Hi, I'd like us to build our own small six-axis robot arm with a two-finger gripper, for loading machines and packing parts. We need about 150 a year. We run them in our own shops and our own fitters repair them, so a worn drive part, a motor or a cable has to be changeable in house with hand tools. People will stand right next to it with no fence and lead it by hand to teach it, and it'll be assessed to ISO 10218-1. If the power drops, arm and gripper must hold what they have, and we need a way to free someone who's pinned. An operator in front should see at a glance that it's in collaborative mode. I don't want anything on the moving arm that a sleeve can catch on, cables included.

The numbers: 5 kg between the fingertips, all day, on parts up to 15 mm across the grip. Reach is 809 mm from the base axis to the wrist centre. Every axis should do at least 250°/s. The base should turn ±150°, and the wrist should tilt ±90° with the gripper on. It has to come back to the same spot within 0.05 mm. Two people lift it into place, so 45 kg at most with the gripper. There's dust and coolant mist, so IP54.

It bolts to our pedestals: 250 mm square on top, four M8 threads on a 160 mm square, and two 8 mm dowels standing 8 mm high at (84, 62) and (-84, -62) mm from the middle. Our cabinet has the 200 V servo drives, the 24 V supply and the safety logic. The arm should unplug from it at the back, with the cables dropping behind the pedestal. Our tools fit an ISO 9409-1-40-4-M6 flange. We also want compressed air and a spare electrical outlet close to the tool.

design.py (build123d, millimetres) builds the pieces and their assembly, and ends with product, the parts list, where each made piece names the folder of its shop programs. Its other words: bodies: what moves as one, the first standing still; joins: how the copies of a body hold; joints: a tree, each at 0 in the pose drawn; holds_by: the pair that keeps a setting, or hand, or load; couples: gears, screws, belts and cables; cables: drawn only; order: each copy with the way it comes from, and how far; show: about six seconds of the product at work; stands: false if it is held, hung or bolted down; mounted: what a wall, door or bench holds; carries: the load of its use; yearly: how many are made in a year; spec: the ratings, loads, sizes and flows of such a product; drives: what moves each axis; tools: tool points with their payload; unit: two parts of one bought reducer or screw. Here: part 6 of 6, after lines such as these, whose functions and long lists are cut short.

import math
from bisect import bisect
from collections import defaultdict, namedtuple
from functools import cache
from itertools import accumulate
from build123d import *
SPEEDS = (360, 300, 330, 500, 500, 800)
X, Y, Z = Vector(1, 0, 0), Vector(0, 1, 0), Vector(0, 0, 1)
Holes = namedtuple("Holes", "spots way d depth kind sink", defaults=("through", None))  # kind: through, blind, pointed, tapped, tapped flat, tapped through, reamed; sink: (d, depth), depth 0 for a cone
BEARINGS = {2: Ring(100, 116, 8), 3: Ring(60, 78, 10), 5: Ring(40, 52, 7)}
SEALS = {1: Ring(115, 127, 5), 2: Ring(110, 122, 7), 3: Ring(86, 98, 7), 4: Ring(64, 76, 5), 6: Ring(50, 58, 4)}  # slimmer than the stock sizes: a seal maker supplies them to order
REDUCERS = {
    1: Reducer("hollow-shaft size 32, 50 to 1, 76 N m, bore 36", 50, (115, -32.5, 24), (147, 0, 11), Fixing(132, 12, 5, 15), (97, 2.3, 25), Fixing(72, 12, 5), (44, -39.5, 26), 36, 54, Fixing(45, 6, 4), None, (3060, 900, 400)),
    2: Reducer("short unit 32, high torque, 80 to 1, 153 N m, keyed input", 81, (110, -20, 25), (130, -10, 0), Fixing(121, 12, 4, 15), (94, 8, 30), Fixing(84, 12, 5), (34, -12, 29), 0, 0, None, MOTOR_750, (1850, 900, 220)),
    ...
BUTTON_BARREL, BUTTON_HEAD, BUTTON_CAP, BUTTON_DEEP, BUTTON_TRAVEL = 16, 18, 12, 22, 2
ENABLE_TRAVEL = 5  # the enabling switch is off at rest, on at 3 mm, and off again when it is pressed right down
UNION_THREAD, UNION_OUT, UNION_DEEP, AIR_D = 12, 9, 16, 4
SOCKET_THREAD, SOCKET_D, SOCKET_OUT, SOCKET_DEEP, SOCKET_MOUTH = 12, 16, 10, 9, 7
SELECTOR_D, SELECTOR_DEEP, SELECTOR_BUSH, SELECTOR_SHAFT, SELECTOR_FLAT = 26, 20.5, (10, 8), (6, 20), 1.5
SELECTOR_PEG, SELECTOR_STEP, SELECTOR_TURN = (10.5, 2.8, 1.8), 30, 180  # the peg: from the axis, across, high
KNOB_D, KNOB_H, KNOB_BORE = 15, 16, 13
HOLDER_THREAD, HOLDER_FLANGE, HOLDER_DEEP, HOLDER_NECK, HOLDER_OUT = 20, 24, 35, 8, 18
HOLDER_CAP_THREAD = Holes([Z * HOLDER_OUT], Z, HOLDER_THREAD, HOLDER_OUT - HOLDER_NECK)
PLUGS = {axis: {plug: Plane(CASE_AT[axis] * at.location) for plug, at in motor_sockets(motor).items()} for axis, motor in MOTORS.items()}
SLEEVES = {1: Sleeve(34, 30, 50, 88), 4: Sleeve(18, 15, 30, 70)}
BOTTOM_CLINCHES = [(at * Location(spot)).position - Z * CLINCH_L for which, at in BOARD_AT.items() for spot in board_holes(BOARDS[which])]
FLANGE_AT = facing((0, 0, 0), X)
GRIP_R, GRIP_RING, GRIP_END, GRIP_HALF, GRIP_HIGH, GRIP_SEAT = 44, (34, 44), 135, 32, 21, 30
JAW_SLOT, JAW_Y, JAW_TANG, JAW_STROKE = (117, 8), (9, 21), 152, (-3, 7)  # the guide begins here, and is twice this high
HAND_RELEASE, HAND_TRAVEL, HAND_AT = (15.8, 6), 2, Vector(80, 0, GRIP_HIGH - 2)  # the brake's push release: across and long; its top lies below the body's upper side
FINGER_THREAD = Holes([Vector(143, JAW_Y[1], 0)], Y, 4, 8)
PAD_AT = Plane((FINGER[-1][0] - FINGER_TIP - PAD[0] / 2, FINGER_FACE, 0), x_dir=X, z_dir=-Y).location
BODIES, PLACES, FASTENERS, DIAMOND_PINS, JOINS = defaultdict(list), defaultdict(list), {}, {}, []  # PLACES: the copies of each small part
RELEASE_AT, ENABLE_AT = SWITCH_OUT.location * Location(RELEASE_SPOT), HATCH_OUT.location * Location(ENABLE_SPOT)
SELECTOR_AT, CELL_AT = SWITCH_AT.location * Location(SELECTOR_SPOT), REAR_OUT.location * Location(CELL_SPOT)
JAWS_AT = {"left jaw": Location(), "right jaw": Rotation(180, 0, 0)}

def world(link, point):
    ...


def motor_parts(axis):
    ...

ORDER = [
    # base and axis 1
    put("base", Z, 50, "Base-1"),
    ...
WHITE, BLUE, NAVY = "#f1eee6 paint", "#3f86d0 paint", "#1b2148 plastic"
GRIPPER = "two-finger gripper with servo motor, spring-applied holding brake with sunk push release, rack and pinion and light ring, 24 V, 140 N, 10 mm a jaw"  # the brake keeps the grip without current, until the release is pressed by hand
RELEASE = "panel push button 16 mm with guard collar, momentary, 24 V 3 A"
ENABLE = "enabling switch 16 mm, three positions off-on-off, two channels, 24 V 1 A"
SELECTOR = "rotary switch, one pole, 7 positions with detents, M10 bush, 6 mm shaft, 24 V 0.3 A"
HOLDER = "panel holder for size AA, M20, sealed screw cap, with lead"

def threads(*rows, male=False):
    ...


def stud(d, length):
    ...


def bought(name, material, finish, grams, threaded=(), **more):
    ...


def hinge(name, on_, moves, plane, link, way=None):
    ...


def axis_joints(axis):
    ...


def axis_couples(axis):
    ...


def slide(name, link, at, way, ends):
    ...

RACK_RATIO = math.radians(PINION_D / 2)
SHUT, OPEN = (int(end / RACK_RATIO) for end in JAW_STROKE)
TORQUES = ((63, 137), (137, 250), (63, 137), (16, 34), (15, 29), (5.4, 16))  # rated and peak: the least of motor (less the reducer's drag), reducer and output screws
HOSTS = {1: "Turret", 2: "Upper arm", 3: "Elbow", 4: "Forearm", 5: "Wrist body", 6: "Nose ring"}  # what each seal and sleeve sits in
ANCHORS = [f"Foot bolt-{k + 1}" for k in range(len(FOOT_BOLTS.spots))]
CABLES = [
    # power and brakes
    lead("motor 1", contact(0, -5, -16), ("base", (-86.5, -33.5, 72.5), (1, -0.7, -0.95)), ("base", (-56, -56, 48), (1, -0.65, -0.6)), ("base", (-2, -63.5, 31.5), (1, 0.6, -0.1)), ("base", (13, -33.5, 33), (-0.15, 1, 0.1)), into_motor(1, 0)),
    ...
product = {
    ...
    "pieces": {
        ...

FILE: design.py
        "Button body": bought(RELEASE, "stainless steel 304", "stainless steel", 20, stud(BUTTON_BARREL, 15)),
        "Button cap": bought(RELEASE, "PA6", "black plastic", 2),

        "Enabling switch": bought(ENABLE, "stainless steel 304", "stainless steel", 14, stud(BUTTON_BARREL, 15)),
        "Enabling cap": bought(ENABLE, "PA6", "black plastic", 2),
        "Selector body": bought(SELECTOR, "PA6", "black plastic", 12, threads(Holes([Z * SELECTOR_BUSH[1]], Z, *SELECTOR_BUSH), male=True)),
        "Selector shaft": bought(SELECTOR, "PA6", "black plastic", 1),
        "Selector knob": bought(f"push-on pointer knob {KNOB_D} mm, for a 6 mm D-shaft", "PA6", "black plastic", 3),
        "Cell holder": bought(HOLDER, "PA6", "black plastic", 12, stud(HOLDER_THREAD, 15) + threads(HOLDER_CAP_THREAD, male=True)),
        "Holder cap": bought(HOLDER, "PA6", "black plastic", 4, threads(HOLDER_CAP_THREAD)),
        "Holder contact": bought(HOLDER, "phosphor bronze", "nickel", 0.5),
        "Air union": bought("push-in bulkhead union M12, 4 mm tube, 10 bar", "brass", "nickel", 14, stud(UNION_THREAD, UNION_DEEP)),
        "Air outlet": bought("push-in bulkhead elbow M12, 4 mm tube, 10 bar", "brass", "nickel", 16, stud(UNION_THREAD, UNION_DEEP)),
        "Battery": bought("lithium thionyl chloride cell AA, 3.6 V 2.6 Ah", "steel", "#5a3d8a plastic", 18),
        "Light strip": bought("flexible LED strip, green, 24 V 3 W, 10 wide, self-adhesive, with lead", "PVC", "white plastic", 10, flexible=True),
        "Tool socket": bought("circular connector M12 A, 8 pins, panel, 30 V 2 A", "brass", "black plastic", 12, stud(SOCKET_THREAD, SOCKET_DEEP) + threads(Holes([Z * SOCKET_OUT], Z, SOCKET_THREAD, SOCKET_MOUTH))),
        "Socket cap": bought("sealing cap M12", "PA6", "black plastic", 2, stud(SOCKET_THREAD, SOCKET_MOUTH - 1)),
        "Tool plug": bought("circular cable plug M12 A, 8 pins, straight, 30 V 2 A", "PA6", "black plastic", 24, stud(SOCKET_THREAD, SOCKET_MOUTH - 1)),
        "Tool plug ring": bought("circular cable plug M12 A, 8 pins, straight, 30 V 2 A", "PA6", "#f0c020 plastic", 1),
        "Gripper housing": bought(GRIPPER, "PA6", "#f1eee6 plastic", 150),
        "Gripper body": bought(GRIPPER, "aluminium", NAVY, 400),
        "Gripper guard": bought(GRIPPER, "PA6", "#f1eee6 plastic", 14),
        "Gripper lamp": bought(GRIPPER, "PC", "#b9bcc4 plastic", 1),
        "Gripper plug": bought(GRIPPER, "PA6", "black plastic", 3),
        "Gripper pinion": bought(GRIPPER, "steel", "bright steel", 7),
        "Gripper release": bought(GRIPPER, "PA6", "#f0c020 plastic", 1),
        "Gripper jaw": bought(GRIPPER, "steel", "bright steel", 35, threads(FINGER_THREAD)),
    },
    "bodies": dict(BODIES),
    "joins": [
        ["Stop pin-1", "Base-1", "press"],  # pins and inner rings also get retaining compound
        ["Stop pin-2", "Turret-1", "press"],
        ["Stop tyre-1", "Stop pin-2", "press"],
        ["Tool pin-1", "Gripper adapter-1", "press"],
        ["Selector knob-1", "Selector shaft-1", "press"],
        *JOINS,
        ["Diffuser tape-1", "Collar-1", "glue"],
        ["Diffuser-1", "Diffuser tape-1", "glue"],
        ["Light strip-1", "Collar-1", "glue"],
        ["Stop strip-1", "Turret-1", "glue"],
        ["Stop strip-2", "Roof plate-1", "glue"],
        ["Stop pad-1", "Upper arm-1", "glue"],
        ["Harness grommet-1", "Turret-1", "glue"],
        ["Shoulder seal-1", "Turret-1", "glue"],
        ["Roof plate-1", "Turret-1", "glue"],  # these four are screwed down in a bed of silicone, which fills their seams and isn't drawn
        ["Throat cover-1", "Forearm-1", "glue"],
        *([f"Wrist hood-{k}", "Wrist body-1", "glue"] for k in (1, 2)),
        *([f"Supply hood-{k}", f"Supply socket-{k}", "press"] for k in (1, 2)),  # plugged in, and latched by the socket's lever
        *([f"Finger pad-{k}", f"Finger-{k}", "glue"] for k in (1, 2)),
        *([f"Clinch standoff-{k + 1}", "Bottom plate-1" if k < len(BOTTOM_CLINCHES) else "Top hatch-1", "press"] for k in range(len(PLACES["Clinch standoff"]))),
        *([f"Seal {axis}-1", f"{HOSTS[axis]}-1", "press"] for axis in SEALS),
        *([f"Sleeve {axis}-1", f"{HOSTS[axis]}-1", "glue"] for axis in SLEEVES),
        *([f"Bearing {axis} inner ring-1", f"Trunnion {axis}-1", "press"] for axis in BEARINGS),
    ],
    "joints": [
        *(joint for axis in REDUCERS for joint in axis_joints(axis)),
        hinge("gripper", "flange", "pinion", FLANGE_AT, "flange", -X) | {"range": [SHUT, OPEN]},
        *(slide(jaw, "flange", X * GRIP_END, Plane(at).y_dir, JAW_STROKE) for jaw, at in JAWS_AT.items()),
        slide("release button", "base", RELEASE_AT.position, -Y, (0, BUTTON_TRAVEL)),
        slide("enabling button", "forearm", ENABLE_AT.position, -Z, (0, ENABLE_TRAVEL)),
        slide("gripper release", "flange", HAND_AT, -Z, (0, HAND_TRAVEL)),
        hinge("selector", "base", "selector", Plane(SELECTOR_AT), "base", -Y) | {"range": [0, SELECTOR_TURN], "holds_by": ["Selector shaft-1", "Selector body-1"]},
    ],
    "couples": [
        *(couple for axis in REDUCERS for couple in axis_couples(axis)),
        *({"follows": jaw, "drive": "gripper", "ratio": RACK_RATIO, "between": [f"Gripper jaw-{k}", "Gripper pinion-1"], "unit": True} for k, jaw in enumerate(JAWS_AT, 1)),
    ],
    "drives": [
        *({"joint": f"axis {axis}", "by": motor_parts(axis)[::3], "rated": rated, "peak": peak, "speed": SPEEDS[axis - 1], "brake": True} for axis, (rated, peak) in enumerate(TORQUES, 1)),
        {"joint": "gripper", "by": ["Gripper body-1", "Gripper pinion-1"], "rated": 1.1, "peak": 1.1, "speed": 720, "brake": True},
    ],
    "tools": [{"on": "Gripper body-1", "at": world("flange", X * PAD_AT.position.X), "payload_kg": 5}],  # between the finger pads
    "carries": [{"on": ["Finger pad-1", "Finger pad-2"], "newtons": 50}],
    "cables": CABLES,
    "order": ORDER,
    "show": [
        {"light": True, "seconds": 0.3},
        {"move": {"axis 1": -50, "axis 2": 14, "axis 3": -4, "axis 4": 5, "axis 5": 89, "gripper": OPEN}, "seconds": 1.4},
        {"move": {"gripper": SHUT}, "seconds": 0.4},
        {"move": {"axis 1": 30, "axis 2": -50, "axis 3": 10, "axis 4": 60, "axis 5": 20, "axis 6": 60}, "seconds": 1.3},
        {"move": {"axis 1": 125, "axis 2": 6, "axis 3": 8, "axis 4": 5, "axis 5": 85, "axis 6": -60}, "seconds": 1.3},
        {"move": {"gripper": OPEN}, "seconds": 0.4},
        {"move": {**{f"axis {axis}": 0 for axis in REDUCERS}, "gripper": 0}, "seconds": 1.5},
    ],
    "stands": False,
    "mounted": ["Base-1", *ANCHORS],
    "spec": {"grams": 34700, "ip": 54, "mates": [["Tool flange-1", "PCD 40"]]},
}
